Subject: Carton palletizing arm for our catalogue

Hello,

We build packaging-line equipment and sell it by catalogue to food and household-goods packers. The smaller plants want a palletizer that works beside people without a fence. Please design a six-axis collaborative robot arm on its own floor stand, with a gripper for closed cartons. We expect to sell 600 a year.

The arm must handle 20 kg, gripper included. Cartons weigh up to 16 kg and stand packed tight, so only the top is free, at least 150 mm square. The grip must hold twice the carton's weight. The wrist must bear 58.8 N m about axes four and five and 29.4 N m about axis six. The tool flange must reach 1.7 m from the arm's vertical axis. At 1.2 m out, carton tops lie between 0.25 and 1.5 m above the floor. The arm should turn through a full circle at 70°/s or faster, and return to a place within ±0.5 mm.

Contact with a person must stay under 140 N (ISO 10218-1, ISO/TS 15066). A power cut must drop neither arm nor carton. The arm gets hosed down: IP67. It runs two shifts for five years, some 20,000 hours, mostly 1.5 m out and at half its top speed.

Tools mount to ISO 9409-1-50-4-M6. Our separate cabinet supplies 200 V servo power and 24 V; plants have air at 6 bar and M20 floor anchors. Keep the footprint within 1 m square and the arm, without its stand, under 160 kg. A failed drive must be replaceable on site with the base left bolted down.

Aim for a works cost of €22,000 without the cabinet. We have a small foundry and a machine shop, but no furnace for hardening or ageing, and no budget for large steel dies.

Regards

# The design

**What the stretched arm asks**

I number the axes J1 to J6 from the base.

- J2 is the hard case. At full stretch the load alone gives 20 × 9.81 × 1.9 = 373 N m. With estimated link masses the total is about 1,060 N m. J3 sees about 410 N m.
- J1 carries no weight in torque, only inertia. With an estimated 154 kg m², 1,240 N m gives 8 rad/s² at most: the rotor's own inertia, which counts 160² times, is still to be added.
- The wrist limit of 58.8 N m puts the centre of a 20 kg load at most 300 mm from J5 (58.8 / 196 N). A full carton is therefore carried plumb, under the wrist.
- A contact of 140 N at 1.9 m is only 266 N m at J2, and the arm must notice it.

**Reach, and why the stand is tall**

The links are 820 and 880 mm, with 200 mm from wrist centre to flange: 1,900 mm in all. The gripper's pad lies 318 mm below the wrist centre. J2 stands 380 mm above the base's foot.

With the base on the floor, a carton top at 1.5 m high and 1.2 m out lies √(1.2² + 1.44²) = 1.87 m from J2 to the wrist, beyond the 1.7 m available. A 680 mm pedestal cuts that to 1.42 m.

**Choices that shape the arm**

| Question | Chosen | Rejected, and why |
|---|---|---|
| Feeling a contact | torque sensor on every joint | Motor current: the J2 motor makes 13 × 160 = 2,080 N m and 1,240 arrives. A gap of 840 N m hides 266. |
| Reducer | hollow strain wave unit | Planetary: 3 arcmin of play is 1.7 mm at 1.9 m. |
| Cables and air | through the hollow joints | Outside: loops for 420° of turn snag people and cartons. |
| Links | sand-cast aluminium | Steel of equal wall: the lower arm's tube alone gains 16 kg. Die casting: needs large dies. |

**One cartridge, repeated six times**

Gear, frameless motor, spring brake and encoder share one axis and are built on the bench. J1 to J3 use one housing and shaft, J4 to J6 a smaller pair. That serves the cost aim.

| Axis | Asked, N m | Motor through gear, N m | Gear's nominal, N m | Brake at joint, N m |
|---|---|---|---|---|
| J1 | inertia | 1,240 | 969 | 1,920 |
| J2 | 1,060 | 1,240 | 969 | 1,920 |
| J3 | 410 | 520 | 523 | 800 |
| J4 | 58.8 | 90 | 178 | 140 |
| J5 | 58.8 | 90 | 87 | 140 |
| J6 | 29.4 | 90 | 87 | 140 |

J4 has a larger gear than its torque needs, because the whole forearm hangs on its bearing. J1 at 80°/s turns its motor at 80 / 6 × 160 = 2,133 rpm.

**Measuring torque, ignoring tilt**

Each sensor is a steel disc between gear and next link. Eight tall blades carry the tilting moment. Four webs, 1 mm thick, lie in the blades' neutral plane and are sheared by torque; each has a gauge bridge. Opposite bridges are summed, so tilt and side force cancel, and two separate channels are compared. With no hardening furnace, I use 42CrMo4 bar bought quenched and tempered.

**Castings that cannot be aged**

The lower arm's 8 mm wall is lightly loaded: 1,900 N m on a tube of 73 mm mean radius is 1,900,000 / (π × 73² × 8) = 14 MPa. The screws are the problem. An M8 at 30 N m pulls about 19 kN, and its washer would press the casting at 19,000 / 137 mm² = 139 MPa. Steel pressure rings spread that load, and 60 steel inserts take the gears' screws.

**Keeping water out and wires alive**

Lip seals run on the sensors' rims, O-rings seal sensors to links, and every cover has a gasket. With the tool down the drum's skirt forms a cup round J6's seal, so a 5 mm hole drains it.

Wires twist by up to 850° a metre, so only single wires and 1.9 mm screened cables cross the joints. Air passes in three 4 × 2.5 mm hoses. The base and upper-arm harnesses meet in six couplings under the hub cover.

**Holding a carton by its top**

Four foam cells of 47 mm square give 8,670 mm². At −55 kPa they hold 477 N. The cells have no valves, so one uncovered cell breaks the vacuum and the switch forbids the lift. The air valve is open at rest and the release valve shut at rest, so the ejector runs on through a power cut for as long as it has air.

**Pieces, materials and processes**

| Pieces | Material | Process, and what it asks |
|---|---|---|
| Base, five links, forearm cover | A356 | Sand cast on cores; walls of 4 to 9 mm, seats machined |
| Round covers, flange drum, seal rings, motor housings, gripper adapter | 6061-T6 | Turned; round sections |
| Torque sensors | 42CrMo4 | Turned, drilled, milled |
| Rotor shafts | C45 | Turned from hollow bar |
| Pressure rings | S355 | Laser cut, flat |
| Brackets, bottom cover, bend plate, rating plate | stainless 304 | Laser cut; bent or rolled where needed |
| Tool flange | stainless 303 | Turned, drilled to the ISO pattern |
| Cable sleeves | acetal | Injection moulded in small tools; 0.5° draft |
| Gripper body | 6061-T6 | Sawn from square tube |
| Gripper, suction and connector plates, coupling frame | 6061-T6 | Laser cut; drilled and tapped where needed |
| Sensor boards | FR4 | Placed and reflowed |
| Pedestal | S235 | Laser cut, bent, welded; top holes finished after welding |
| Gaskets | NBR | Die cut |
| Hatches | DC01 | Laser cut |
| Foam pad | foam | Laser cut |

Gears, motors, brakes, encoders, seals, connectors and air parts are bought.

**Building and mending it**

1. Weld and anchor the pedestal.
2. Build and test the drives on the bench.
3. Fit J1 in the base, then the shoulder, J2 and the lower arm.
4. Build elbow, forearm, wrist and drum as one group and hang it on the lower arm.
5. Thread and join the harnesses, close the covers, calibrate.
6. Bolt the arm down, close the drum with the tool flange and add the gripper.

The shoulder's screws go in through J2's bore. To replace J1's drive, the lower arm, J2 drive, shoulder and seal ring come off. The gear's screws then lie open beside the sensor, and the drive lifts out upward.

**Check against the brief**

| Target | Verdict |
|---|---|
| 20 kg with gripper | Met in motor torque: 1,240 against 1,060 N m at J2 |
| 16 kg carton, held twice over, 150 mm top | Met among cartons of one height: 477 / 157 = 3.0; the pad is 118 mm square, but the release valve overhangs the neighbours, 26 mm above their tops, so the fittings on the gripper's sides must move inside the 150 mm square |
| Wrist 58.8 / 58.8 / 29.4 N m | Met: the motors give 90 N m and the gears bear at least 87 at each axis |
| Flange reach 1.7 m | Met: 1.9 m |
| Tops at 0.25 to 1.5 m, 1.2 m out | Met: 1.30 and 1.42 m from J2 to the wrist, of 1.7 m |
| Full circle, 70°/s | Met: ±210°, 80°/s |
| ±0.5 mm | To be tested |
| Contact under 140 N, both standards | Not met at full speed: even braked at 8 rad/s², J1 runs on 1.4² / (2 × 8) × 1.9 = 0.23 m. Safety-rated presence sensors must slow the arm near people; the safe speed is to be tested |
| Power cut | Arm met at rest: brakes hold at least 1.8 times the static load. How far it sinks when the power goes at full speed is to be worked out. Carton not met: the grip holds while shop air lasts, and the compressor may stop too. An air receiver with a check valve, in the plant's air line, must feed the ejector until the carton is propped. The hoses take 1 of the 6 bar and the ejector needs 4, so the tank may fall by only 1 bar: at 110 l/min, each minute asks at least 110 litres of tank |
| IP67 | To be tested; the tool and Ethernet sockets need sealing caps while unplugged, which aren't in the model yet |
| 20,000 h | To be tested; at an estimated 850 N m and 1,067 rpm, 10,000 × (969 / 850)³ × 2,000 / 1,067 = 27,800 h |
| ISO tool flange | Met: four M6 on 50 mm |
| Cabinet, air, anchors | Met for 200 V motors, 24 V brakes, an ejector fed from 6 bar and M20 holes; the sensor boards also need 5 V, which the cabinet lacks, so a 24-to-5 V converter sits on the base's connector plate |
| Footprint 1 m square | Met: 830 × 850 mm |
| Arm under 160 kg | Met: 140 kg, to be weighed |
| Drive replaced, base in place | Met, though J1 means taking the arm apart above it |
| €22,000 | Not costed; shared drive parts, sand casting and laser-cut plate serve it. Quotes for 600 a year are needed, and your foundry must say whether it can pour 4,200 castings a year |

These weak spots stay open:

- At full stretch J2 runs above its gear's nominal torque, which shortens its life: 10,000 × (969 / 1,060)³ × 2,000 / 1,067 = 14,300 h if it always worked there. You must tell us how much of the work is done there; if most is, J2 needs a larger gear.
- The blades in J4's sensor see an estimated 280 MPa at J3's peak torque; fatigue at their roots is to be worked out.
- Wire twist has little margin, and the harness loops at J5 and J6 need a life test, and more length if a wire breaks.
- With the pressure regulator fitted, J5 must stay within ±120° wherever J6 turns the regulator toward the forearm; the controller must be set to keep it there.
- Very porous board won't reach −55 kPa, so it isn't lifted. We need samples of your customers' cartons; if some leak too much, the ejector must grow.
I don't accept that only software keeps the arm off its pedestal. The arm could crush someone there, so the zone must become a safety-rated limit with room for a body. Still to be worked out are the arm's run-on before it stops there, and position signals fit for such a limit, since the encoders aren't ordered as safety-rated.

**Open points**

The model that follows doesn't show these changes yet:

- Holding up release: slowing near people, air reserve, pedestal zone, socket caps.
- Can come later: slimmer gripper sides.

design.py (build123d, millimetres) builds the pieces and their assembly, and ends with product, the parts list, where each made piece names the folder of its shop programs. Its other words: bodies: what moves as one, the first standing still; joins: how the copies of a body hold; joints: a tree, each at 0 in the pose drawn; couples: gears, screws, belts and cables; order: each copy with the way it comes from, and how far; show: about six seconds of the product at work; stands: false if it is held, hung or bolted down; mounted: what a wall, door or bench holds; yearly: how many are made in a year; spec: the ratings, loads, sizes and flows of such a product; drives: what moves each axis; tools: tool points with their payload; unit: two parts of one bought reducer or screw; harnesses: wires and cables with their ends, holds and runs, cut to length. Part 1 of 4:

FILE: design.py
"""Six-axis collaborative palletizing arm for 20 kg, on a steel pedestal, with a vacuum gripper."""

import math
from collections import defaultdict
from functools import cache
from types import SimpleNamespace as Sizes

from build123d import *


# ---------------------------------------------------------------- axes and pose
SHOULDER_HEIGHT, ARM_LENGTH, FOREARM_LENGTH, FLANGE_DROP = 380, 820, 880, 200
BASE_TURN = -45
POSE = dict(J1=1.5, J2=-23, J3=-14, J4=0, J5=-99, J6=0)
LIMITS = dict(J1=(-210, 210), J2=(-180, 180), J3=(-67, 247), J4=(-210, 210), J5=(-180, 180), J6=(-210, 210))
SPEEDS = dict(J1=80, J2=80, J3=120, J4=130, J5=180, J6=180)
PAYLOAD, WRIST_MOMENTS = 20, dict(J4=58.8, J5=58.8, J6=29.4)  # kg with the gripper, and N m

# ---------------------------------------------------------------- screws and fits
# Screws are grade 10.9 inside the arm and stainless on its covers; all get threadlocker. In the joints M8 is torqued to 30 N m (36 in a gear's output), M6 to 13, M5 to 7.5 and M4 to 3.5.
# No joint's screw bears on a casting or runs in it: steel inserts hold the threads' shear to 42 MPa, and steel rings spread the heads' pressure to under 70 MPa.
PITCH = {3: 0.5, 4: 0.7, 5: 0.8, 6: 1, 8: 1.25, 16: 2}
TAP_DRILL = {3: 2.5, 4: 3.3, 5: 4.2, 6: 5, 8: 6.8, 16: 14}
CLEARANCE = {3: 3.4, 4: 4.5, 5: 5.5, 6: 6.6, 8: 9, 16: 18, 20: 24}
HEAD = {3: 5.5, 4: 7, 5: 8.5, 6: 10, 8: 13, 16: 24}  # ISO 4762
KEY, BUTTON_KEY = {3: 2.5, 4: 3, 5: 4, 6: 5, 8: 6, 16: 14}, {3: 2, 4: 2.5, 6: 4}
WASHER = {5: (10, 1), 6: (12, 1.6), 8: (16, 1.6)}  # ISO 10673 N
INSERT = {4: (6, 0.75), 5: (8, 1), 6: (8, 0.75), 8: (14, 1.5)}  # a thread insert's outer thread and pitch
PRESSURE_RING_PLAY = 0.3
G18, G18_PITCH = 9.728, 0.907  # ISO 228 G1/8
LEAD_IN, PILOT_PLAY, HUB_PLAY, LINK_PLAY, BOND_GAP = 0.5, 0.04, 0.12, 0.15, 0.06
PRESS_FIT, DOWEL_PLAY = 0.02, 0.02  # in reamed holes
JOURNAL_FIT = 0.01  # k5, ground, under the rotors' thin bearings

# ---------------------------------------------------------------- drives
# In a drive's frame the gear's flange seats on z = 0, the output looks to +z and the motor lies toward -z.
# The gears are hollow units of the high-torque series, ordered with flanges for motor and sensor; motors are wound for 200 V; brakes are the thin, hollow kind.
# rated and peak are N m at the joint: rated is what the motor gives through the gear at 57 to 64%, peak what gear, bearing and sensor take.
# nominal is the torque at which the gear lasts 10,000 hours at 2000 rpm.
BIG_MOTOR = dict(frame="Big", sleeve="Big", housing=175, depth=46, bore=52, shaft=62, stub=13.5, in_d=86, in_pcd=76, in_screw=(4, 45), pilot=72,
                 stator=150, gap_d=116, rotor_bore=98, winding=7.5, rim=3, slots=36, setback=0, guide=(6, 55), guide_sunk=10, register=84,
                 stack_seat=-91, floor=-100, ledge=-102, back=-112, housing_pcd=163, housing_screw=(5, 65), earth_screw=(4, 8), journal=60, bearing_od=78, bearing_w=10, shaft_step=2,
                 brake_od=112, brake_h=22, brake_pcd=101, brake_screw=(4, 40), key=(3, 16), encoder_h=13, code_od=76, post_r=65, post_w=9, post_hole=13,
                 sleeve_od=50, sleeve_wall=2, seat_t=16, out_z=32, sensor_t=16, relief=2, recess=3, ring_w=16, spigot_h=5, spigot_wall=4, seal_h=8, seal_w=7,
                 bolts=12, out_screw=(8, 25), motor_plug="Micro-Fit 2x2", contacts=dict(amps=12.5, mm2=1.5), brake_amps=0.9)
SMALL_MOTOR = dict(frame="Small", sleeve="Small", brake="Small", housing=99, depth=23, bore=29, shaft=35, stub=9.5, in_d=50, in_pcd=44, in_screw=(3, 20), pilot=44,
                   stator=85, gap_d=63, rotor_bore=51, winding=5.5, rim=2.2, slots=18, setback=0, guide=(3, 30), guide_sunk=8, register=50,
                   stack_seat=-42.5, floor=-49, ledge=-52, back=-57, housing_pcd=92, housing_screw=(3, 35), earth_screw=(3, 6), journal=35, bearing_od=47, bearing_w=7, shaft_step=1.5,
                   brake_od=64, brake_h=14, brake_pcd=56, brake_screw=(3, 25), brake_nm=1.4, key=(2, 10), encoder_h=7, code_od=45, post_r=35.5, post_w=6.4, post_hole=9.5,
                   sleeve_od=27, sleeve_wall=1.5, seat_t=10, out_z=19, sensor_t=12, relief=1, recess=3, ring_w=10, spigot_h=3, spigot_wall=3, seal_h=6, seal_w=5,
                   bolts=8, out_places=8, out_pins=0, out_screw=(5, 20), motor_plug="Nano-Fit 2x2", contacts=dict(amps=6), brake_amps=0.35)
LARGE = Sizes(**BIG_MOTOR, name="Large", gear="Large", disc="Large", seal="Large", size=58, ratio=160, nominal=969, rated=1240, peak=1900, motor_nm=13, stack=36,
              body=186, od=226, flange_t=18, pcd=206, flange_screw=(8, 35), out_d=160, out_pcd=104, out_places=20, out_pins=2, brake="Big", brake_nm=12,
              sensor=174, spoke_r=64.5, blade=5, link_pcd=156, link_screw=(8, 35), link_bore=140, link_t=14, pressure_t=4.76, dowel=(6, 20), wire="1.5 mm2", amps=9.7)
MEDIUM = Sizes(**BIG_MOTOR, name="Medium", gear="Medium", disc="Medium", seal="Medium", size=45, ratio=160, nominal=523, rated=520, peak=880, motor_nm=5.7, stack=16,
               body=176, od=200, flange_t=16, pcd=188, flange_screw=(6, 30), out_d=134, out_pcd=82, out_places=12, out_pins=0, brake="Medium", brake_nm=5,
               sensor=146, spoke_r=53.5, blade=3.5, link_pcd=130, link_screw=(6, 30), link_bore=118, link_t=12, pressure_t=4.76, dowel=(6, 20), wire="AWG18", amps=6.2)
SMALL = Sizes(**SMALL_MOTOR, name="Small", gear="Small", disc="Small", seal="Small", size=25, ratio=100, nominal=87, rated=90, peak=157, motor_nm=1.4, stack=13,
              body=100, od=124, flange_t=8, pcd=112, flange_screw=(4, 16), out_d=78, out_pcd=60,
              sensor=116, spoke_r=40.5, blade=1.5, link_pcd=104, link_screw=(5, 20), link_bore=93, link_t=8, pressure_t=3.42, dowel=(4, 12), wire="AWG24", amps=2)
# J1 bears the whole arm's tilting moment: its sensor has J2's outline with stouter blades, under a thicker flange.
SWING = Sizes(**vars(LARGE) | dict(disc="Swing", blade=8, link_screw=(8, 40), link_t=19))
# The whole forearm hangs on J4, so the small motor sits on a larger, longer gear there; the sensor is wider and taller, and its blades see 280 MPa at J3's peak torque.
ROLL = Sizes(**vars(SMALL) | dict(gear="Roll", sleeve="Roll", disc="Roll", seal="Roll", size=32, nominal=178, peak=200, setback=15.5, body=115, od=147, flange_t=10, pcd=132, flange_screw=(5, 20), seat_t=12,
                                  out_d=97, out_pcd=72, out_places=12, out_screw=(6, 30), sensor=135, sensor_t=20, spoke_r=48.5, blade=2, link_pcd=120, link_screw=(6, 30), link_bore=108, link_t=12, pressure_t=4.76))
HUB_PIN = (8, 24)  # at J1 and J2 two pins key the sensor to the gear; the 18 screws between them hold 2500 N m by friction alone
ROLL.depth += ROLL.setback
ROLL.stack_seat, ROLL.floor, ROLL.ledge, ROLL.back = (z - ROLL.setback for z in (SMALL.stack_seat, SMALL.floor, SMALL.ledge, SMALL.back))
AIR_GAP, PILOT_H, REGISTER_H, GUIDE_PLAY = 0.6, 3, 1.5, 0.2
# A sensor's eight tall blades carry the tilting moment; its four thin webs lie in their neutral plane and are sheared by torque.
BLADE_ANGLES, WEB_ANGLES = [turn + side * 15 for turn in range(0, 360, 90) for side in (-1, 1)], range(45, 360, 90)
SPOKE_LENGTH, SPOKE_ROOT, WEB_W, WEB_T, WEB_POCKET, BORE_ROUND = 11, 2.5, 5, 1, 12, 2
for drive in (SWING, LARGE, MEDIUM, ROLL, SMALL):
    drive.input = PILOT_H - drive.depth - drive.stub  # the rotor seats here
    drive.top = drive.out_z + drive.sensor_t  # the next link seats here
    drive.link_face = drive.top - drive.recess
    drive.face = drive.link_face - 1 - drive.ring_w  # end of the link that holds the gear
    drive.wall = drive.top + drive.link_t + 2  # inner side of the next link's flange, as cast
    drive.well = drive.od + 2
    drive.spigot = drive.well + 2 * drive.spigot_wall
    drive.end = drive.back - drive.brake_h - drive.encoder_h
    drive.cable_bore = drive.sleeve_od - 2 * drive.sleeve_wall
SLEEVE_LIP, SLEEVE_LIP_T, SLEEVE_DRAFT, SLEEVE_LUG = 3, 1.5, 0.5, 5
MOTOR_SOCKET, BRAKE_SOCKET, ENCODER_SOCKET, EARTH_STUD = 105, 145, 290, 70  # angles round the motor's back
SOCKET_H, LUG_T, ARM_EARTH = 10, 0.8, (40, 0)
KEY_SUNK = 0.6  # share of a DIN 6885 key's height that lies in the shaft
DISC_FLOAT = 0.6  # a brake disc slides so far on its key toward the friction plate, so that both its faces grip
LINK_CORD, LINK_GROOVE = 1.5, (2, 1.15)  # O-ring between a sensor and its link
GAUGE = (6, 4, 1)
BOARD_RI, BOARD_RO, BOARD_GAP, BOARD_T, BOARD_HOLE = 21, 44, 52, 1.6, 3.2  # a C, open by BOARD_GAP to each side of +x
BOARD_NOTCH = 7  # lets up the leads of the two gauges under the board
STANDOFF_H, STANDOFF_STUD, STANDOFF_R, STANDOFF_ANGLES = 10, 6, 30, (90, 180, 270)
BRACKET_T, BRACKET_R, TIE_NOTCH, FOOT_RIM = 1.9, 2, (5, 2), 4.5
AXIAL = Sizes(name="Axial bracket", hole=(28, 10), screw=(3, 6), width=18, upright=10, height=105, tab=0, tie=98)  # on the sensors of J2 and J3
SHORT = Sizes(name="Short bracket", hole=(17, 7), screw=(3, 6), width=12, upright=7, height=19, tab=0, tie=13)  # on that of J6
OFFSET = Sizes(name="Wrist bracket", hole=SHORT.hole, screw=(3, 6), width=12, upright=27, height=82, tab=0, tie=75)  # on that of J5, beside the axis of J6
RADIAL = Sizes(name="Radial bracket", hole=(68, 10), screw=(4, 10), width=18, upright=58, height=48, tab=-19, tie=-12)  # on the big motor housings
REARWARD = Sizes(name="Roll bracket", hole=(37, 7), screw=(3, 6), width=12, upright=47, height=95, tab=0, tie=88)  # on the motor housing of J4
TRAILING = Sizes(name="Forearm bracket", hole=(0, 10), screw=(4, 8), width=18, upright=-11, height=24, tab=-28, tie=-21)
# Under the hub cover a frame on two pillars carries the harness's couplings side by side; x runs up the lower arm, and each coupling is tied at both ends of the window.
CARRIER = Sizes(turn=210, t=4.76, ties=(58, 142), lanes=6, pitch=17, hole=6, rim=8, ear=6, pillar=100, screw=(5, 12))

# ---------------------------------------------------------------- links
# Each link's frame has x forward and z up; the lower arm lies toward -y. Rows: place, across from and to, high from and to, fullness, widest line.
BIG_R, ELBOW_R, ROLL_R, BEND_R, DRUM_R, NOSE_R = 123, 115, 95, 81, 79, 70
J1_SEAT, J2_SEAT, J3_SEAT, J4_SEAT, J5_SEAT, J6_SEAT = 194, 104, 84, 188, 95, 102  # each gear's seat along its axis
BASE_WALL, SHOULDER_WALL, ARM_WALL, ELBOW_WALL, FOREARM_WALL, WRIST_WALL = 9, 7, 8, 6, 6, 5
DRAFT, WALL_FILLET = 2, 4
BASE_CREASE = (98, 138, 2.8)
BASE_SKIRT, BASE_NECK = ([(z, -half, half, -half, half, n) for z, half, n in rows] for rows in (((10, 146, 3.3), (55, 142.5, 3.05), BASE_CREASE),
                                                                                              (BASE_CREASE, (130, 131, 2.4), (180, 126, 2.1), (J1_SEAT + LARGE.face, BIG_R, 2))))
BASE_ROOM = [(20, 144), (110, 133), (200, 124)]
FOOT, FOOT_T, FOOT_CORNER, BASE_BOLTS, SCOOP_R = 300, 20, 22, 240, 18
BOLT_SEAT_D, BOLT_SEAT_Z = 33, 18  # spot faces under the base's washers
BASE_DOWEL, BASE_DOWELS = (12, 24), [(138, 0), (-138, 80)]  # the front one stands in the foot's notch
BASE_DOWEL_PLAY, DOWEL_DEPTH = 0.03, 14
ARCH_W, ARCH_H, ARCH_CORNER, ARCH_BACK = 112, 62, 22, 108
BOX_BACK, BOX_W, BOX_H, WINDOW, WINDOW_Z = 178, 132, 134, 84, 70
LIFT_HOLES, LIFT_Z, LIFT_FACE = 26, 116, 134
PLATE_PAD, PLATE_Y, PLATE_Z, RATING_PLATE = 147, 52, 52, (44, 38, 0.76)
EARTH_X, EARTH_Z, EARTH_FACE = 84, 46, 141
SHOULDER_BACK, SHOULDER_COVER_Z = 128, -22
SHOULDER_ROWS = [(-150, -123, 123, -123, 123), (-132, -BIG_R, BIG_R, -BIG_R, BIG_R), (-70, -124, 124, -124, 124), (0, -123, 115, -121, 121), (70, -117, 92, -107, 107),
                 (SHOULDER_BACK, -106, 62, -84, 84), (146, -101, 51, -75, 75)]
SHOULDER_NECK = [(J1_SEAT + LARGE.link_face - SHOULDER_HEIGHT, BIG_R), (-70, 118), (0, 94)]
ARM_MID = 228  # the tube's widest line lies this far to the side
ARM_ROWS = [(*row, 2, ARM_MID) for row in ((0, -92, 98, 172, 330), (110, -32, 156, 170, 328), (220, 31, 207, 164, 322), (320, 68, 234, 158, 316), (420, 79, 242, 153, 310),
                                           (510, 66, 231, 149, 304), (600, 34, 202, 147, 296), (700, -20, 151, 147, 285), (ARM_LENGTH, -82, 78, 150, 274))]
ARM_HUB = [(J2_SEAT + LARGE.link_face, BIG_R), (250, 119), (352, 102)]
ARM_HEAD = [(J3_SEAT + MEDIUM.link_face, ELBOW_R), (215, 107), (292, 84)]
TIE_BAR_R, TIE_BAR_HALF, TIE_BAR_INSET = 4.5, 80, 30  # cast bars across the hollow links
CLEAT_R, CLEAT_L, CLEAT_EAR = 5, 20, 9  # on each bar, where the harness is tied
ELBOW_BACK = 112  # the cover on the far side
ELBOW_ROWS = [(-J3_SEAT - MEDIUM.face, -ELBOW_R, ELBOW_R, -ELBOW_R, ELBOW_R), (-60, -122, 122, -122, 122), (0, -124, 124, -124, 124), (60, -110, 110, -110, 110), (ELBOW_BACK, -84, 84, -84, 84)]
ELBOW_HATCH_Y, ELBOW_BOSS = 6, [(-130, 84), (-100, 86), (-40, 92)]  # the way for the driver to J4's screws
ELBOW_NECK = [(20, 90), (90, 98), (J4_SEAT - ROLL.link_face, ROLL_R)]
FOREARM_ROWS = [(J4_SEAT - ROLL.face, -ROLL_R, ROLL_R, -ROLL_R, ROLL_R, 2), (220, -94, 94, -94, 94, 2), (300, -92, 85, -87, 87, 2), (380, -95, 62, -73, 73, 2), (460, -105, 22, -58, 58, 2),
                (540, -125, -26, -49, 49, 2), (620, -153, -63, -46, 46, 2.2), (700, -175, -83, -50, 50, 2.6), (780, -178, -89, -60, 60, 3), (860, -175, -91, -66, 66, 3)]
BLISTER_Y, BLISTER_R, BLISTER_X, BLISTER_END = 22, 68, (240, 462), 40  # on the forearm's inner side: its axis, radius, ends and rounding
FOREARM_HUB = [(-183, 74), (-135, 79), (SMALL.face - J5_SEAT, BEND_R)]
EGG_FACE, EGG_LENGTH, EGG_HEAD, EGG_TAIL, EGG_RIM, EGG_SCREW_INSET, EGG_DEPTH = 187, 150, 70, 41, 13, 7, 42
EGG_HEAD_SCREWS = (28, 90)  # a recess runs from the one to the other
EGG_CROWN, EGG_WALL, EGG_SCREW_SEAT = [(0, 0), (2, 8), (9, 16), (20, 21), (34, 23)], 4, 5  # inset and height of the forearm cover's dome
EGG_LAND = 15  # the cover's sealing face, wide enough to leave a full wall between the screws' recesses and the cored hollow
TIE_PAD, TIE_PAD_X, TIE_PAD_Y = (14, 34), 720, 100  # carries a cable bracket inside the forearm
BEND_PLATE = Sizes(start=-70, sweep=100, w=22, t=0.76, z=SMALL.face - J5_SEAT - 12, screws=(-62, -20, 22), screw=(3, 6))  # the steel band beside the ring of J5
WRIST_BACK, WRIST_COVER_Z, WRIST_SEAM = 100, 15, 89
WRIST_ROWS = [(-90, -78, 72, -78, 78, 2), (-67, -BEND_R, 86, -BEND_R, BEND_R, 2), (-35, -81, 109, -84, 84, 2.15), (5, -80, 125, -86, 86, 2.3), (50, -77, 124, -87, 87, 2.25), (WRIST_BACK, -69, 99, -84, 84, 2)]
WRIST_NECK = [(-100, DRUM_R), (-50, 78), (0, 72)]
LAMP_Y, LAMP_Z, LAMP_D, PANEL_THREAD = 18, 129, 26, 16
COVER = Sizes(name="Cover", r=84, opening=71.5, screw_r=77.5, screws=6, crown=13)
HUB_COVER = Sizes(name="Hub cover", r=ARM_HUB[-1][1], opening=88, screw_r=95, screws=6, crown=14)
COVER_RIM, COVER_WALL, COVER_EDGE, COVER_SPIGOT, COVER_SCREW_SEAT, COVER_THREAD = 16, 3, 4, 3, 2.5, 9
GASKET_T, GASKET_SET, GASKET_INSET = 1, 0.85, 0.5  # free, squeezed, and back from the cover's edge
SUMP = Sizes(r=104, opening=88, screw_r=96, screws=16, recess=6, t=2.66)  # cover under the base; its screws stand close enough to keep the gasket squeezed between them
PANEL, PANEL_T, PANEL_SCREWS, SOCKET_THREAD = 118, 12.7, 102, 8  # connector plate
SOCKET_FLANGE, SOCKET_CUT, SOCKET_SCREWS, SOCKET_Y, AIR_INLET, BATTERY_AT = (113, 43), (82, 35), (103, 32), -14, (-26, 26), (14, 26)  # heavy-duty size 16B
CONVERTER, CONVERTER_AT = (24, 10, 8), (0, 9.5)  # inside the connector plate, between socket and battery

# ---------------------------------------------------------------- flange group and gripper, measured down from the wrist centre
DRUM_END, DRUM_END_R, SKIRT_R, DRUM_BORE_R, PORT_DROP, PORT_SEAT = 186, 77, 72, 64, 157, 75
PORTS = dict(move=(-146, 12, 1), tool=(-118, 12, 1), io=(-90, 16, 1.5), teach=(-46, 16, 1), ethernet=(-18, 16, 1.5), air=(34, 14, 1),
             gripper=(120, 16, 1.5))  # angle, thread, pitch; the gripper's socket is at the back
PORT_FACE = 8  # a spot face is this much wider than its thread
DRAIN = Sizes(angle=150, d=5, drop=J6_SEAT + SMALL.link_face + 2, depth=17)  # at the back, sunk into the skirt's floor, so that no water stands on the seal of J6
FLANGE_R, FLANGE_T, FLANGE_STEP_R, FLANGE_SCREW_R, FLANGE_SCREWS, O_RING = 76, 5, 50, 71, 6, 2
FLANGE_DOWEL, FLANGE_DOWEL_SUNK, DRUM_SCREW = 4, 7.5, (5, 16)
ISO_PILOT, ISO_RECESS, ISO_DEPTH, ISO_PCD, ISO_DOWEL, ISO_THREAD = 63, 31.5, 6, 50, 6, 9  # ISO 9409-1-50-4-M6
ADAPTER_D, ADAPTER_H = 72, 30
GRIP_PLATE, GRIP_PLATE_T, GRIP_TUBE, GRIP_WALL, GRIP_CORNER, GRIP_ROOM, GRIP_FLOOR_T = 122, 12.7, 114.3, 4.76, 8, 55, 4.76
GRIP_SCREWS, PILLAR_FLATS, PILLAR_STUD = 80, 8, 8  # four pillars between the plates set the gaskets' squeeze
GRIP_GASKET_T, GRIP_GASKET_SET, GRIP_GASKET_BORE = 2, 1.6, 96
GRIP_H = GRIP_ROOM - 2 * GRIP_GASKET_SET
PAD, PAD_T = 118, 16
CELL, CELL_PITCH, CELL_CORNER = 47, 53, 7  # the pad's four cells hold 477 N at the vacuum switch's -55 kPa
CELL_PORT = 12  # each cell is open to the chamber, so that one uncovered cell breaks the vacuum and the switch stays off
# Three thin hoses share the air through the joints; they leave 5 bar of the shop's 6 at the regulator while the ejector draws 110 l/min.
AIR_HOSE, ARM_HOSE, ARM_HOSES = (6, 4), (4, 2.5), 3
MANIFOLD = Sizes(thread=7, stud=6, flats=10, collar=3, barrel=7, pitch=5.5, barb=6, bore=2)
PLUG_D, PLUG_PITCH, PLUG_L = 10, 1, 8  # DIN 906
SPARE_PORTS = [(90, 40, 42), (0, 40, 42), (0, -8, 24)]  # wall by its angle, place along it and depth
SWITCH_PORT, RELEASE_PORT = (270, -32, 12), (270, -32, 38)
EJECTOR_D, EJECTOR_PITCH, EJECTOR_TIP, EJECTOR_GROOVE, EJECTOR_SEAL_T = 20, 1.5, 16, (13, 2.6), 1.5

# ---------------------------------------------------------------- pedestal
PEDESTAL_H, COLUMN_W, COLUMN_D, COLUMN_T, COLUMN_BEND, TOP_T = 680, 540, 520, 6.35, 8, 25.4
FLOOR_PLATE, FLOOR_PLATE_T, FLOOR_PLATE_Y = (830, 850), 19.05, 90
ANCHORS = [(side * x, y) for x, y in ((265, -302), (380, 390)) for side in (-1, 1)]
SPARE_ANCHORS = [(side * x, y) for x, y in ((200, -302), (325, -302), (380, -250), (380, -155), (325, 480), (200, 480)) for side in (-1, 1)]
SPARE_MOUNTS = [(sx * x, sy * y) for x, y in ((120, 185), (160, 200), (190, 150), (145, 120)) for sx in (-1, 1) for sy in (-1, 1)]
ANCHOR_H = 85
CABLE_WAY = 140
VALVE_X, VALVE_Z, VALVE_HOLES = 60, 500, [(-17.5, 9), (17.5, 9)]  # the gripper's air valve, on the back of the column
HATCH, HATCH_T, HATCH_Z, HATCH_SCREWS, HATCH_WINDOW = (232, 114), 1.9, (98, 516), 212, (186, 86)
COLUMN_H = PEDESTAL_H - TOP_T - FLOOR_PLATE_T

UP, DOWN = (Align.CENTER, Align.CENTER, Align.MIN), (Align.CENTER, Align.CENTER, Align.MAX)
X, Y, Z = Vector(1, 0, 0), Vector(0, 1, 0), Vector(0, 0, 1)


def frame(origin, z, x):
    return Plane(origin, x_dir=x, z_dir=z).location


# Where drives and covers sit in each link's own frame.
J1_IN_BASE, J1_IN_SHOULDER = frame(Z * J1_SEAT, Z, -X), frame(Z * (J1_SEAT - SHOULDER_HEIGHT), Z, -Y)
J2_IN_SHOULDER = J2_IN_ARM = frame(-Y * J2_SEAT, -Y, -Z)
J3_IN_ELBOW, J3_IN_ARM = frame(-Y * J3_SEAT, -Y, X), frame((0, -J3_SEAT, ARM_LENGTH), -Y, Z)
J4_IN_FOREARM = J4_IN_ELBOW = frame(X * J4_SEAT, -X, -Y)
J5_IN_FOREARM, J5_IN_WRIST = frame((FOREARM_LENGTH, -J5_SEAT, 0), Y, -X), frame(-Y * J5_SEAT, Y, X)
J6_IN_WRIST = frame(-Z * J6_SEAT, -Z, -Y)
SUMP_SEAT, PANEL_SEAT = frame(Z * SUMP.recess, -Z, X), frame((-BOX_BACK, 0, WINDOW_Z), -X, -Y)
RATING_SEAT = Pos(PLATE_PAD, PLATE_Y, FOOT_T) * Rot(0, -DRAFT, 0) * frame(Z * (PLATE_Z - FOOT_T), X, Y)
EARTH_SEAT = Pos(EARTH_X, -EARTH_FACE, FOOT_T) * Rot(-DRAFT, 0, 0) * frame(Z * (EARTH_Z - FOOT_T), -Y, X)
LIFT_SEATS = [Rot(0, 0, turn) * frame((LIFT_FACE, 0, LIFT_Z), X, Y) for turn in (-90, 0, 90)]
SHOULDER_COVER, ELBOW_COVER = frame((0, SHOULDER_BACK, SHOULDER_COVER_Z), Y, X), frame(Y * ELBOW_BACK, Y, X)
ELBOW_HATCH = frame((ELBOW_BOSS[0][0], ELBOW_HATCH_Y, 0), -X, Y)
ARM_HUB_COVER, ARM_HEAD_COVER = frame(-Y * ARM_HUB[-1][0], -Y, Z), frame((0, -ARM_HEAD[-1][0], ARM_LENGTH), -Y, Z)
ARM_BARS = [frame((-row[1] - TIE_BAR_INSET, -ARM_MID, row[0]), Y, (below[1] - above[1], 0, above[0] - below[0]))
            for below, row, above in (ARM_ROWS[k - 1:k + 2] for k in (2, 3, 5, 6))]  # each within a forearm's reach of a cover
FOREARM_BAR = frame((560, -66, 0), Z, (5, -2, 0))
EGG_SEAT = frame((FOREARM_LENGTH, -EGG_FACE, 0), -Y, X)
TIE_SEAT = frame((TIE_PAD_X, -TIE_PAD_Y, 0), -Y, X)
WRIST_COVER, LAMP_SEAT = frame((0, WRIST_BACK, WRIST_COVER_Z), Y, X), frame((0, LAMP_Y, LAMP_Z), Z, X)
DRUM_IN_WRIST = frame((0, 0, 0), -Z, X)  # the flange group and the gripper have z toward the work
PORT_SEATS = {name: Rot(0, 0, -angle) * frame((PORT_SEAT, 0, PORT_DROP), X, Y) for name, (angle, _, _) in PORTS.items()}
VALVE_SEAT = frame((VALVE_X, -COLUMN_D / 2, VALVE_Z), -Y, X)
*SPARE_SEATS, SWITCH_SEAT, RELEASE_SEAT = (Rot(0, 0, wall) * frame((GRIP_TUBE / 2, along, z), X, Y) for wall, along, z in (*SPARE_PORTS, SWITCH_PORT, RELEASE_PORT))
ALONG_Y, ALONG_Z = frame((0, 0, 0), X, Y), frame((0, 0, 0), -Y, Z)


# ---------------------------------------------------------------- sketches, patterns and lofts
def polar(r, angle):
    return r * math.cos(math.radians(angle)), r * math.sin(math.radians(angle))


def circle_of(d, count, start=None):
    """Places on a bolt circle, by default half a step off the x axis."""
    return [polar(d / 2, (180 / count if start is None else start) + k * 360 / count) for k in range(count)]


def corners(w, h=None):
    return [(sx * w / 2, sy * (h or w) / 2) for sx, sy in ((1, 1), (-1, 1), (-1, -1), (1, -1))]


def pair(x, y):
    return [(x, y), (x, -y)]


def cover_screws(c):
    return circle_of(2 * c.screw_r, c.screws, 0)


def hub_pins(d):
    return circle_of(d.out_pcd, d.out_pins, 0)


def hub_screws(d):
    """The places on a gear's output that the pins leave free."""
    return [spot for spot in circle_of(d.out_pcd, d.out_places, 0 if d.out_pins else None) if spot not in hub_pins(d)]


STANDOFFS = [polar(STANDOFF_R, angle) for angle in STANDOFF_ANGLES]
BOARD_NOTCHES = [polar(BOARD_RO, angle) for angle in WEB_ANGLES[1:3]]
CARRIER_FEET = pair(*polar(LARGE.link_pcd / 2, 60))


def outline(points, at=Location()):
    """A closed half section of (r, z) points about the z axis of at; a third number is the radius of the arc that leads to the point."""
    with BuildSketch(Plane.XZ) as sketch:
        with BuildLine():
            for a, b in zip(points, points[1:] + points[:1]):
                RadiusArc(a[:2], b[:2], b[2]) if len(b) > 2 else Line(a[:2], b)
        make_face()
    return at * sketch.sketch


def band(r0, r1, z0, z1):
    return [(r0, z0), (r1, z0), (r1, z1), (r0, z1)]


def chamfered(points, *which, size=LEAD_IN):
    """The half section with the numbered corners chamfered."""
    out = []
    for k, p in enumerate(points):
        neighbours = (points[k - 1], points[(k + 1) % len(points)])
        out += [tuple(p[i] + (q[i] - p[i]) * size / math.dist(p[:2], q[:2]) for i in (0, 1)) for q in neighbours] if k in which else [p]
    return out


def holes(at, spots, d, depth):
    """Holes in the piece that is being built, down from the plane of at."""
    with Locations(*[at * Pos(*spot) for spot in spots]):
        Cylinder(d / 2, depth, align=DOWN, mode=Mode.SUBTRACT)


def blind_threads(at, spots, m, depth):
    holes(at, spots, TAP_DRILL[m], depth + 2 * PITCH[m])
    holes(at, spots, m, depth)


def section(x, y0, y1, z0, z1, n, mid):
    """The outline across X at x: y0 to y1 wide at height mid, z0 to z1 high; n is 2 for an ellipse and more for a fuller shape."""
    points = []
    for k in range(32):
        c, s = polar(1, k * 360 / 32)
        reach = (abs(c) ** n + abs(s) ** n) ** (-1 / n)
        points.append(Vector(x, (y0 + y1) / 2 + (y1 - y0) / 2 * reach * c, mid + (z1 - mid if s > 0 else mid - z0) * reach * s))
    return Wire([Edge.make_spline(points, periodic=True, parameters=list(range(33)))])


def even(rows, count=14):
    """Rows at even steps on smooth curves through the given ones."""
    steps = [b[0] - a[0] for a, b in zip(rows, rows[1:])]
    rates = [[(v - u) / h for u, v in zip(a, b)] for a, b, h in zip(rows, rows[1:], steps)]
    slopes = [rates[0], *([(p * k + q * h) / (h + k) for p, q in zip(a, b)] for a, b, h, k in zip(rates, rates[1:], steps, steps[1:])), rates[-1]]
    out = []
    for i in range(count):
        s, k = i * sum(steps) / (count - 1), 0
        while k < len(steps) - 1 and s > steps[k]:
            s, k = s - steps[k], k + 1
        t, h = s / steps[k], steps[k]
        out.append([(1 + 2 * t) * (1 - t) ** 2 * a + t * (1 - t) ** 2 * h * p + t * t * (3 - 2 * t) * b + t * t * (t - 1) * h * q
                    for a, b, p, q in zip(rows[k], rows[k + 1], slopes[k], slopes[k + 1])])
    return out


def body(rows, at=Location(), wall=0):
    """A smooth solid through the rows, along the x axis of at; with a wall, the room inside it."""
    rows = even([(*row, *(2, 0)[len(row) - 5:]) for row in rows])
    near = [(rows[max(k - 1, 0)], rows[min(k + 1, len(rows) - 1)]) for k in range(len(rows))]
    rows = [(r[0], *(r[i] + wall * math.hypot(1, (b[i] - a[i]) / (b[0] - a[0])) * (1 if i % 2 else -1) for i in range(1, 5)), *r[5:]) for r, (a, b) in zip(rows, near)]
    return Solid.make_loft([at * section(*row) for row in rows])


def barrel(rows, at=Location(), wall=0):
    """A round solid about the z axis of at, through (z, radius) rows."""
    points = [(r - wall, z) for z, r in rows]
    with BuildPart() as solid:
        with BuildSketch(Plane.XZ):
            with BuildLine():
                Spline(*points)
                Polyline(points[-1], (0, points[-1][1]), (0, points[0][1]), points[0])
            make_face()
        revolve()
    return at * solid.part


def creases(part):
    """The edges where a lofted body meets a barrel."""
    on_barrels = [edge for face in part.faces().filter_by(GeomType.REVOLUTION) for edge in face.edges()]
    return [edge for face in part.faces().filter_by(GeomType.BSPLINE) for edge in face.edges() if edge in on_barrels]


def turn(points, at=Location(), mode=Mode.ADD):
    """Revolves a half section into the piece that is being built."""
    revolve(outline(points, at), Axis(at.position, at.z_axis.direction), mode=mode)


def trim(at, z0, z1, r=160):
    turn(band(0, r, z0, z1), at * Rot(0, 0, 10), Mode.SUBTRACT)


def egg(inset, at=Location()):
    """The outline of the forearm's cover, inset from its rim."""
    lean = 90 + math.degrees(math.asin((EGG_HEAD - EGG_TAIL) / EGG_LENGTH))
    head, tail = (lambda angle: polar(EGG_HEAD - inset, angle)), (lambda angle: Vector(polar(EGG_TAIL - inset, angle)) - X * EGG_LENGTH)
    with BuildSketch() as sketch:
        with BuildLine():
            ThreePointArc(head(-lean), head(0), head(lean))
            Line(head(lean), tail(lean))
            ThreePointArc(tail(lean), tail(180), tail(-lean))
            Line(tail(-lean), head(-lean))
        make_face()
    return at * sketch.sketch


def egg_screws():
    head, tail = EGG_HEAD - EGG_SCREW_INSET, EGG_TAIL - EGG_SCREW_INSET
    x, y = polar(tail, 125)
    return [*(spot for angle in EGG_HEAD_SCREWS for spot in pair(*polar(head, angle))), *pair(-EGG_LENGTH / 2 - 8, (head + tail) / 2 - 0.5), *pair(x - EGG_LENGTH, y)]


def screw_recesses(r, arcs, width):
    """Curved slots, each of which takes the heads of two of a cover's screws."""
    with BuildSketch() as sketch:
        for start, end in arcs:
            SlotArc(Edge.make_circle(r, start_angle=start, end_angle=end), width)
    return sketch.sketch


def cover_recesses(c):
    pitch = 360 // c.screws
    return c.screw_r, [(start, start + pitch) for start in range(pitch, 360, 2 * pitch)], HEAD[4] + 1


EGG_RECESSES = EGG_HEAD - EGG_SCREW_INSET, [EGG_HEAD_SCREWS, [360 - angle for angle in reversed(EGG_HEAD_SCREWS)]], HEAD[4] + 0.5


# ---------------------------------------------------------------- features that the links share
def leave_gear_wall(d, at):
    trim(at, -d.seat_t, d.face + 30, d.od / 2 + 45)


def leave_sensor_wall(d, at):
    trim(at, d.link_face - 30, d.wall, d.sensor / 2 + 50)


def leave_cover_rim(at):
    trim(at, -COVER_RIM, 30, 110)


def round_wall(room, at, z):
    """Fillets the corner between a link's skin and the cross wall at z."""
    wall = min(room.faces().filter_by(Plane(at)), key=lambda face: face.distance_to((at * Pos(0, 0, z)).position))
    fillet(wall.edges(), WALL_FILLET)


def gear_seat(d, at):
    """Bore and seat for a gear, threads for its inserts, and the spigot for its seal ring."""
    top = d.face + d.spigot_h
    turn(chamfered(band(0, d.spigot / 2, d.face - 1, top), 2), at)
    turn(chamfered([(0, -d.seat_t - 1), (d.body / 2, -d.seat_t - 1), (d.body / 2, 0), (d.well / 2, 0), (d.well / 2, top), (0, top)], 2), at, Mode.SUBTRACT)
    holes(at, circle_of(d.pcd, d.bolts), INSERT[d.flange_screw[0]][0], d.seat_t + 1)


def link_spots(d):
    return circle_of(d.link_pcd, d.bolts)


def spot_face_r(d):
    return d.link_pcd / 2 + WASHER[d.link_screw[0]][0] / 2 + 0.5


def sensor_holes(d, at):
    seat = at * frame(Z * d.top, -Z, X)
    holes(seat, link_spots(d), CLEARANCE[d.link_screw[0]], d.link_t)
    holes(seat, [(-d.link_pcd / 2, 0)], d.dowel[0] + DOWEL_PLAY, d.link_t)


def sensor_seat(d, at):
    """Pilot, bore and screw holes where a link sits on a torque sensor, and the spot face under its pressure ring."""
    r, back = d.sensor / 2, d.top + d.link_t
    turn([(0, d.link_face), (r + LEAD_IN, d.link_face), (r, d.link_face + LEAD_IN), (r, d.top), (d.link_bore / 2, d.top), (d.link_bore / 2, back + 3), (0, back + 3)], at, Mode.SUBTRACT)
    turn(band(0, spot_face_r(d), back, back + 3), at, Mode.SUBTRACT)
    sensor_holes(d, at)


def leave_tie_bar(at):
    """A bar along z, drafted from the core's parting; its cleat lies in the parting, and two ears keep the tie on it."""
    with Locations(at, at * Rot(180, 0, 0)):
        Cone(TIE_BAR_R, TIE_BAR_R + 1.5, TIE_BAR_HALF, align=UP, mode=Mode.SUBTRACT)
        with Locations((CLEAT_L, 0)):
            Cone(TIE_BAR_R, TIE_BAR_R - 1.5, CLEAT_EAR, align=UP, mode=Mode.SUBTRACT)
    turn(band(0, CLEAT_R, -CLEAT_R, CLEAT_L + CLEAT_R), at * frame((0, 0, 0), X, Y), Mode.SUBTRACT)


def cover_seat(cover, at):
    r = cover.opening
    turn([(0, -COVER_RIM - 1), (r, -COVER_RIM - 1), (r, -LEAD_IN), (r + LEAD_IN, 0), (0, 0)], at, Mode.SUBTRACT)
    blind_threads(at, cover_screws(cover), 4, COVER_THREAD)


# ---------------------------------------------------------------- base
def arch(grow, y):
    """The outline of the recess in the base's side, standing at y."""
    with BuildSketch(Plane.XZ.offset(-y)) as sketch:
        with Locations((0, -10)):
            Trapezoid(ARCH_W + 2 * grow, ARCH_H + grow + 10, 90 - 2 * DRAFT, align=(Align.CENTER, Align.MIN))
        fillet(sketch.vertices().group_by(Axis.Y)[-1], ARCH_CORNER + grow)
    return sketch.sketch


def dowel_notch():
    """Open to the front, so that it only clocks the base."""
    with BuildSketch() as sketch:
        with Locations((FOOT / 2, 0)):
            SlotCenterToCenter(FOOT - 2 * BASE_DOWELS[0][0], BASE_DOWEL[0] + BASE_DOWEL_PLAY)
    return sketch.sketch


@cache
def base_skin():
    with BuildPart() as skin:
        add(body(BASE_SKIRT, ALONG_Z))
        add(body(BASE_NECK, ALONG_Z))
        with Locations(*[(x, y, 0) for x, y in corners(BASE_BOLTS)]):
            Cone(SCOOP_R, SCOOP_R + 5, 160, align=UP, mode=Mode.SUBTRACT)
        with BuildSketch():
            RectangleRounded(FOOT, FOOT, FOOT_CORNER)
        extrude(amount=FOOT_T, taper=DRAFT)
        with BuildSketch():  # connector box
            with Locations((-BOX_BACK + 30, 0)):
                Rectangle(100, BOX_W)
        box = extrude(amount=BOX_H, taper=DRAFT, mode=Mode.PRIVATE)
        add(box.fillet(8, box.edges().group_by(Axis.Z)[-1].filter_by(Axis.X)))
        trim(PANEL_SEAT, 0, 40)
        for side in (-1, 1):  # hoods over the arches
            extrude(arch(BASE_WALL, side * ARCH_BACK), FOOT / 2 - 2 - ARCH_BACK, dir=Y * side)
        with BuildSketch(Plane.XY.offset(FOOT_T)):  # pad for the rating plate
            with Locations((PLATE_PAD - 15, PLATE_Y)):
                RectangleRounded(30, RATING_PLATE[0] + 16, 5)
        extrude(amount=PLATE_Z - FOOT_T + RATING_PLATE[1] / 2 + 4, taper=DRAFT)
        with BuildSketch(Plane.XY.offset(FOOT_T)):  # boss for the earth screw
            with Locations((EARTH_X, 13 - EARTH_FACE)):
                RectangleRounded(26, 26, 5)
        extrude(amount=EARTH_Z - FOOT_T + 14, taper=DRAFT)
        trim(Location(), -20, 0, 250)
    return skin.part


@cache
def base_room():
    with BuildPart() as room:
        add(barrel(BASE_ROOM, Rot(0, 0, 45), BASE_WALL))
        leave_gear_wall(LARGE, J1_IN_BASE)
        for side in (-1, 1):
            extrude(arch(BASE_WALL, side * (ARCH_BACK - BASE_WALL)), 60, dir=Y * side, mode=Mode.SUBTRACT)
        with Locations(*LIFT_SEATS):  # pads behind the threads for the lifting brackets
            Box(LIFT_HOLES + 20, 20, 36, mode=Mode.SUBTRACT)
        with BuildSketch(Plane(PANEL_SEAT)):
            RectangleRounded(WINDOW, WINDOW, 10)
        extrude(amount=-80)
        round_wall(room, J1_IN_BASE, -LARGE.seat_t)
        round_wall(room, Location(), FOOT_T)
    return room.part


def make_base():
    with BuildPart() as base:
        add(base_skin())
        add(base_room(), mode=Mode.SUBTRACT)
        for side in (-1, 1):
            extrude(arch(0, side * ARCH_BACK), 60, dir=Y * side, mode=Mode.SUBTRACT)
        gear_seat(LARGE, J1_IN_BASE)
        turn(band(0, SUMP.r + 1, 0, SUMP.recess), mode=Mode.SUBTRACT)
        turn(band(0, SUMP.opening, 0, FOOT_T + 1), mode=Mode.SUBTRACT)
        blind_threads(SUMP_SEAT, cover_screws(SUMP), 4, COVER_THREAD)
        blind_threads(PANEL_SEAT, corners(PANEL_SCREWS), 4, COVER_THREAD)
        holes(Pos(0, 0, FOOT_T), corners(BASE_BOLTS), CLEARANCE[16], FOOT_T)
        holes(Pos(0, 0, FOOT_T), corners(BASE_BOLTS), BOLT_SEAT_D, FOOT_T - BOLT_SEAT_Z)
        extrude(dowel_notch(), DOWEL_DEPTH, dir=Z, mode=Mode.SUBTRACT)
        r = (BASE_DOWEL[0] + BASE_DOWEL_PLAY) / 2
        turn([(0, 0), (r + 2 * LEAD_IN, 0), (r, 2 * LEAD_IN), (r, DOWEL_DEPTH), (0, DOWEL_DEPTH)], Pos(*BASE_DOWELS[1]), Mode.SUBTRACT)
        for seat in LIFT_SEATS:
            blind_threads(seat, circle_of(LIFT_HOLES, 2, 0), 6, 10)
        blind_threads(EARTH_SEAT, [(0, 0)], 6, 12)
    return base.part


# ---------------------------------------------------------------- shoulder
@cache
def shoulder_skin():
    with BuildPart() as skin:
        add(body(SHOULDER_ROWS, ALONG_Y))
        add(barrel(SHOULDER_NECK, Rot(0, 0, 90)))
        fillet(creases(skin.part), 10)
        trim(J2_IN_SHOULDER, LARGE.face, 80)
        trim(SHOULDER_COVER, 0, 40)
    return skin.part


@cache
def shoulder_room():
    with BuildPart() as room:
        add(body(SHOULDER_ROWS, ALONG_Y, SHOULDER_WALL))
        add(barrel(SHOULDER_NECK, Rot(0, 0, 90), SHOULDER_WALL))
        leave_gear_wall(LARGE, J2_IN_SHOULDER)
        leave_sensor_wall(SWING, J1_IN_SHOULDER)
        leave_cover_rim(SHOULDER_COVER)
        round_wall(room, J1_IN_SHOULDER, SWING.wall)
    return room.part


def make_shoulder():
    with BuildPart() as shoulder:
        add(shoulder_skin())
        add(shoulder_room(), mode=Mode.SUBTRACT)
        sensor_seat(SWING, J1_IN_SHOULDER)
        gear_seat(LARGE, J2_IN_SHOULDER)
        cover_seat(COVER, SHOULDER_COVER)
    return shoulder.part


# ---------------------------------------------------------------- lower arm
ARM_BARRELS = [(ARM_HUB, ALONG_Z * Rot(0, 0, 200)), (ARM_HEAD, Pos(0, 0, ARM_LENGTH) * ALONG_Z * Rot(0, 0, -20))]


@cache
def lower_arm_skin():
    with BuildPart() as skin:
        add(body(ARM_ROWS, ALONG_Z))
        for rows, at in ARM_BARRELS:
            add(barrel(rows, at))
        fillet(creases(skin.part), 16)
    return skin.part


@cache
def lower_arm_room():
    with BuildPart() as room:
        add(body(ARM_ROWS, ALONG_Z, ARM_WALL))
        for rows, at in ARM_BARRELS:
            add(barrel(rows, at, ARM_WALL))
        leave_sensor_wall(LARGE, J2_IN_ARM)
        leave_sensor_wall(MEDIUM, J3_IN_ARM)
        leave_cover_rim(ARM_HUB_COVER)
        leave_cover_rim(ARM_HEAD_COVER)
        fillet(room.faces().filter_by(GeomType.PLANE).edges(), WALL_FILLET)
        for bar in ARM_BARS:
            leave_tie_bar(bar)
    return room.part


def make_lower_arm():
    with BuildPart() as arm:
        add(lower_arm_skin())
        add(lower_arm_room(), mode=Mode.SUBTRACT)
        sensor_seat(LARGE, J2_IN_ARM)
        holes(J2_IN_ARM * Rot(0, 0, CARRIER.turn) * Pos(0, 0, LARGE.top + LARGE.link_t), CARRIER_FEET, CLEARANCE[CARRIER.screw[0]], LARGE.link_t)  # clear the pillars' studs
        sensor_seat(MEDIUM, J3_IN_ARM)
        cover_seat(HUB_COVER, ARM_HUB_COVER)
        cover_seat(COVER, ARM_HEAD_COVER)
    return arm.part


# ---------------------------------------------------------------- elbow
ELBOW_LOFT, ELBOW_AXIS = frame((0, 0, 0), Z, Y), frame((0, 0, 0), X, Y)


@cache
def elbow_skin():
    with BuildPart() as skin:
        add(body(ELBOW_ROWS, ELBOW_LOFT))
        add(barrel(ELBOW_NECK, ELBOW_AXIS))
        fillet(creases(skin.part), 12)
        add(barrel(ELBOW_BOSS, Pos(0, ELBOW_HATCH_Y) * ELBOW_AXIS))
        fillet([edge for edge in creases(skin.part) if edge.center().X < 0], 6)
    return skin.part


@cache
def elbow_room():
    with BuildPart() as room:
        add(body(ELBOW_ROWS, ELBOW_LOFT, ELBOW_WALL))
        add(barrel(ELBOW_NECK, ELBOW_AXIS, ELBOW_WALL))
        add(barrel(ELBOW_BOSS, Pos(0, ELBOW_HATCH_Y) * ELBOW_AXIS, ELBOW_WALL))
        leave_gear_wall(MEDIUM, J3_IN_ELBOW)
        leave_sensor_wall(ROLL, J4_IN_ELBOW)
        leave_cover_rim(ELBOW_COVER)
        leave_cover_rim(ELBOW_HATCH)
        round_wall(room, ELBOW_COVER, -COVER_RIM)
    return room.part


def make_elbow():
    with BuildPart() as elbow:
        add(elbow_skin())
        add(elbow_room(), mode=Mode.SUBTRACT)
        gear_seat(MEDIUM, J3_IN_ELBOW)
        sensor_seat(ROLL, J4_IN_ELBOW)
        cover_seat(COVER, ELBOW_COVER)
        cover_seat(COVER, ELBOW_HATCH)
    return elbow.part


# ---------------------------------------------------------------- forearm
BEND_AXIS = frame(X * FOREARM_LENGTH, Y, X)
BEND_PLATE_SEATS = [Rot(0, 0, angle) * frame((BEND_R, 0, BEND_PLATE.z), X, Y) for angle in BEND_PLATE.screws]


def blister(wall=0):
    (start, end), r, rounding = BLISTER_X, BLISTER_R - wall, BLISTER_END - wall
    turn([(0, start), (r, start), (r, end - BLISTER_END), (r - rounding, end - wall, -rounding), (0, end - wall)], frame(Y * BLISTER_Y, X, -Y))


@cache
def forearm_skin():
    with BuildPart() as skin:
        add(body(FOREARM_ROWS))
        add(barrel(FOREARM_HUB, BEND_AXIS))
        fillet(creases(skin.part), 8)
        blister()
        fillet(skin.edges(Select.NEW), 8)
        extrude(egg(0, EGG_SEAT), EGG_DEPTH, dir=Y)
    return skin.part


@cache
def forearm_room():
    with BuildPart() as room:
        add(body(FOREARM_ROWS, wall=FOREARM_WALL))
        add(barrel(FOREARM_HUB, BEND_AXIS, FOREARM_WALL))
        blister(FOREARM_WALL)
        leave_gear_wall(ROLL, J4_IN_FOREARM)
        trim(J5_IN_FOREARM, -SMALL.seat_t, 40, BEND_R)
        extrude(egg(-2, EGG_SEAT), COVER_RIM, dir=Y, mode=Mode.SUBTRACT)
        extrude(egg(EGG_RIM, EGG_SEAT), EGG_DEPTH, dir=Y)
        round_wall(room, J4_IN_FOREARM, -ROLL.seat_t)
        with BuildSketch(Plane(TIE_SEAT)):
            RectangleRounded(*TIE_PAD, 5)
        extrude(amount=-12, taper=-15, mode=Mode.SUBTRACT)
        leave_tie_bar(FOREARM_BAR)
    return room.part


def make_forearm():
    with BuildPart() as forearm:
        add(forearm_skin())
        add(forearm_room(), mode=Mode.SUBTRACT)
        gear_seat(ROLL, J4_IN_FOREARM)
        gear_seat(SMALL, J5_IN_FOREARM)
        blind_threads(EGG_SEAT, egg_screws(), 4, COVER_THREAD)
        blind_threads(TIE_SEAT, pair(*TRAILING.hole), *TRAILING.screw)
        for seat in BEND_PLATE_SEATS:
            blind_threads(BEND_AXIS * seat * Pos(0, 0, 1), [(0, 0)], BEND_PLATE.screw[0], BEND_PLATE.screw[1] + 1)
    return forearm.part

def make_bend_plate():
    p = BEND_PLATE
    with BuildPart() as plate:
        revolve(outline(band(BEND_R, BEND_R + p.t, p.z - p.w / 2, p.z + p.w / 2), Rot(0, 0, p.start)), revolution_arc=p.sweep)
        for seat in BEND_PLATE_SEATS:
            holes(seat * Pos(0, 0, 2 * p.t), [(0, 0)], CLEARANCE[p.screw[0]], 3 * p.t)
    return plate.part


def egg_dome(wall=0):
    with BuildPart() as dome:
        crown = EGG_CROWN[-1][1]
        loft([egg(inset + wall, Pos(0, 0, z * (crown - wall) / crown)) for inset, z in EGG_CROWN])
    return dome.part


def egg_hollow():
    with BuildPart() as hollow:
        add(egg_dome(EGG_WALL))
        extrude(egg(EGG_LAND), 30, dir=Z, taper=2 * DRAFT, mode=Mode.INTERSECT)
    return hollow.part


def make_forearm_cover():
    with BuildPart() as cover:
        add(egg_dome())
        add(egg_hollow(), mode=Mode.SUBTRACT)
        holes(Pos(0, 0, 30), egg_screws(), CLEARANCE[4], 30)
        holes(Pos(0, 0, 30), egg_screws()[4:], HEAD[4] + 0.5, 30 - EGG_SCREW_SEAT)
        extrude(Pos(0, 0, EGG_SCREW_SEAT) * screw_recesses(*EGG_RECESSES), 30, dir=Z, mode=Mode.SUBTRACT)
    return cover.part


# ---------------------------------------------------------------- wrist
@cache
def wrist_skin():
    with BuildPart() as skin:
        add(body(WRIST_ROWS, ALONG_Y))
        add(barrel(WRIST_NECK, Rot(0, 0, 90)))
        fillet(creases(skin.part), 6)
        trim(Location(), -120, -WRIST_SEAM)
        turn(band(0, NOSE_R, -J6_SEAT - SMALL.face, -WRIST_SEAM))
        turn([(0, -12), (LAMP_D / 2 + 5, -12), (LAMP_D / 2 + 2, 0), (0, 0)], LAMP_SEAT)
        with Locations(J5_IN_WRIST * Pos(0, 0, SMALL.link_face)):  # flat beside the forearm's hub
            Box(220, 2 * WRIST_SEAM + 80, 40, align=DOWN, mode=Mode.SUBTRACT)
    return skin.part


@cache
def wrist_room():
    with BuildPart() as room:
        add(body(WRIST_ROWS, ALONG_Y, WRIST_WALL))
        turn([(0, -100), (NOSE_R - 8, -100), (NOSE_R - 8, 4 - WRIST_SEAM), (DRUM_R - 7, 14 - WRIST_SEAM), (DRUM_R - 10, -10), (0, -10)], Rot(0, 0, 90))
        leave_gear_wall(SMALL, J6_IN_WRIST)
        leave_sensor_wall(SMALL, J5_IN_WRIST)
        leave_cover_rim(WRIST_COVER)
        round_wall(room, WRIST_COVER, -COVER_RIM)
    return room.part


def make_wrist():
    with BuildPart() as wrist:
        add(wrist_skin())
        add(wrist_room(), mode=Mode.SUBTRACT)
        sensor_seat(SMALL, J5_IN_WRIST)
        gear_seat(SMALL, J6_IN_WRIST)
        cover_seat(COVER, WRIST_COVER)
        holes(LAMP_SEAT, [(0, 0)], PANEL_THREAD, 16)
    return wrist.part


# ---------------------------------------------------------------- covers, gaskets and plates
def cover_section(c):
    """A shallow dome with a rounded edge and a spigot."""
    spigot, flat = c.opening - 0.15, 20
    edge_x, edge_z = c.r - COVER_EDGE, COVER_EDGE
    rise = c.crown - COVER_EDGE - edge_z
    reach = (edge_x ** 2 + rise ** 2) / (2 * rise)
    dome = reach + COVER_EDGE
    blend = (edge_x * dome / reach, c.crown - dome + (reach - rise) * dome / reach)
    inner = spigot - COVER_WALL
    under = lambda r: c.crown - COVER_WALL - round(r * r / (2 * dome), 1)
    return chamfered([(0, under(flat)), (flat, under(flat)), (inner, under(inner)), (inner, -COVER_SPIGOT), (spigot, -COVER_SPIGOT), (spigot, 0), (c.r, 0), (c.r, edge_z),
                      (*blend, -COVER_EDGE), (0, c.crown, -dome)], 4)


def make_cover(c=COVER):
    with BuildPart() as cover:
        revolve(outline(cover_section(c)))
        holes(Pos(0, 0, c.crown), cover_screws(c), CLEARANCE[4], c.crown)
        extrude(Pos(0, 0, COVER_SCREW_SEAT) * screw_recesses(*cover_recesses(c)), c.crown, dir=Z, mode=Mode.SUBTRACT)
    return cover.part


def make_hub_cover():
    return make_cover(HUB_COVER)


def make_cover_gasket(c=COVER):
    with BuildPart() as gasket:
        with BuildSketch():
            Circle(c.r - GASKET_INSET)
            Circle(c.opening, mode=Mode.SUBTRACT)
            with Locations(*cover_screws(c)):
                Circle(CLEARANCE[4] / 2, mode=Mode.SUBTRACT)
        extrude(amount=GASKET_T)
    return gasket.part


def make_hub_gasket():
    return make_cover_gasket(HUB_COVER)


def make_bottom_gasket():
    return make_cover_gasket(SUMP)


def make_forearm_gasket():
    with BuildPart() as gasket:
        extrude(egg(GASKET_INSET), GASKET_T, dir=Z)
        extrude(egg(EGG_RIM), GASKET_T, dir=Z, mode=Mode.SUBTRACT)
        holes(Pos(0, 0, GASKET_T), egg_screws(), CLEARANCE[4], GASKET_T)
    return gasket.part


def make_panel_gasket():
    with BuildPart() as gasket:
        with BuildSketch():
            RectangleRounded(PANEL - 2 * GASKET_INSET, PANEL - 2 * GASKET_INSET, 8)
            RectangleRounded(WINDOW + 8, WINDOW, 10, mode=Mode.SUBTRACT)
        extrude(amount=GASKET_T)
        holes(Pos(0, 0, GASKET_T), corners(PANEL_SCREWS), CLEARANCE[4], GASKET_T)
    return gasket.part


def make_socket_gasket():
    with BuildPart() as gasket:
        with BuildSketch():
            RectangleRounded(*SOCKET_FLANGE, 4)
            RectangleRounded(*SOCKET_CUT, 2, mode=Mode.SUBTRACT)
        extrude(amount=GASKET_T)
        holes(Pos(0, 0, GASKET_T), corners(*SOCKET_SCREWS), CLEARANCE[4], GASKET_T)
    return gasket.part


def make_bottom_cover():
    with BuildPart() as cover:
        Cylinder(SUMP.r, SUMP.t, align=UP)
        holes(Pos(0, 0, SUMP.t), cover_screws(SUMP), CLEARANCE[4], SUMP.t)
    return cover.part


def make_connector_plate():
    with BuildPart() as plate:
        with BuildSketch():
            RectangleRounded(PANEL, PANEL, 8)
            with Locations((0, SOCKET_Y)):
                RectangleRounded(*SOCKET_CUT, 2, mode=Mode.SUBTRACT)
        extrude(amount=PANEL_T)
        holes(Pos(0, 0, PANEL_T), corners(PANEL_SCREWS), CLEARANCE[4], PANEL_T)
        blind_threads(Pos(0, SOCKET_Y, PANEL_T), corners(*SOCKET_SCREWS), 4, SOCKET_THREAD)
        holes(Pos(0, 0, PANEL_T), [AIR_INLET], PORTS["air"][1], PANEL_T)
    return plate.part


def make_rating_plate():
    with BuildPart() as plate:
        with BuildSketch():
            RectangleRounded(*RATING_PLATE[:2], 2)
        extrude(amount=RATING_PLATE[2])
    return plate.part


# ---------------------------------------------------------------- made pieces of a drive
def motor_housing_section(d):
    """The bearing is warmed on to the shaft and bonded where that holds it, so that it doesn't strain the gear's input bearings; the recess behind it centres the brake."""
    front, bore, seat, lip = -d.depth, (d.stator + BOND_GAP) / 2, (d.bearing_od + PILOT_PLAY) / 2, d.back + d.bearing_w
    neck, heads = d.housing_pcd / 2 - HEAD[d.housing_screw[0]] / 2 - 0.25, d.in_pcd / 2 + HEAD[d.in_screw[0]] / 2 + 0.75
    register = (d.register + PILOT_PLAY) / 2
    return chamfered([(register, d.back), (neck, d.back), (neck, d.ledge), (d.housing / 2, d.ledge), (d.housing / 2, front), (bore, front), (bore, d.stack_seat),
                      (d.stator / 2 - d.rim + 0.5, d.stack_seat), (d.stator / 2 - d.rim + 0.5, d.floor), (heads, d.floor), (heads, lip), (seat, lip),
                      (seat, d.back + REGISTER_H), (register, d.back + REGISTER_H)], 0, 1, 3, 5)


def guide_pins(d):
    """They enter the housing before the stator meets the magnets, and keep it off them."""
    return circle_of(d.housing_pcd, 2, 0)


def earth_stud(d):
    return polar(d.brake_od / 2 + 6, EARTH_STUD)


def back_threads(d):
    return circle_of(d.brake_pcd, 3) + [earth_stud(d)] + pair(*(RADIAL if d.frame == "Big" else REARWARD).hole)


def make_motor_housing(d):
    with BuildPart() as housing:
        revolve(outline(motor_housing_section(d)))
        holes(Pos(0, 0, -d.depth), circle_of(d.housing_pcd, 4), CLEARANCE[d.housing_screw[0]], -d.depth - d.ledge)
        holes(Pos(0, 0, -d.depth), guide_pins(d), d.guide[0] + GUIDE_PLAY, -d.depth - d.ledge)
        holes(Pos(0, 0, d.floor), back_threads(d), d.brake_screw[0], d.floor - d.back)
        holes(Pos(0, 0, d.floor), [polar(d.post_r, MOTOR_SOCKET)], d.post_hole, d.floor - d.back)
    return housing.part
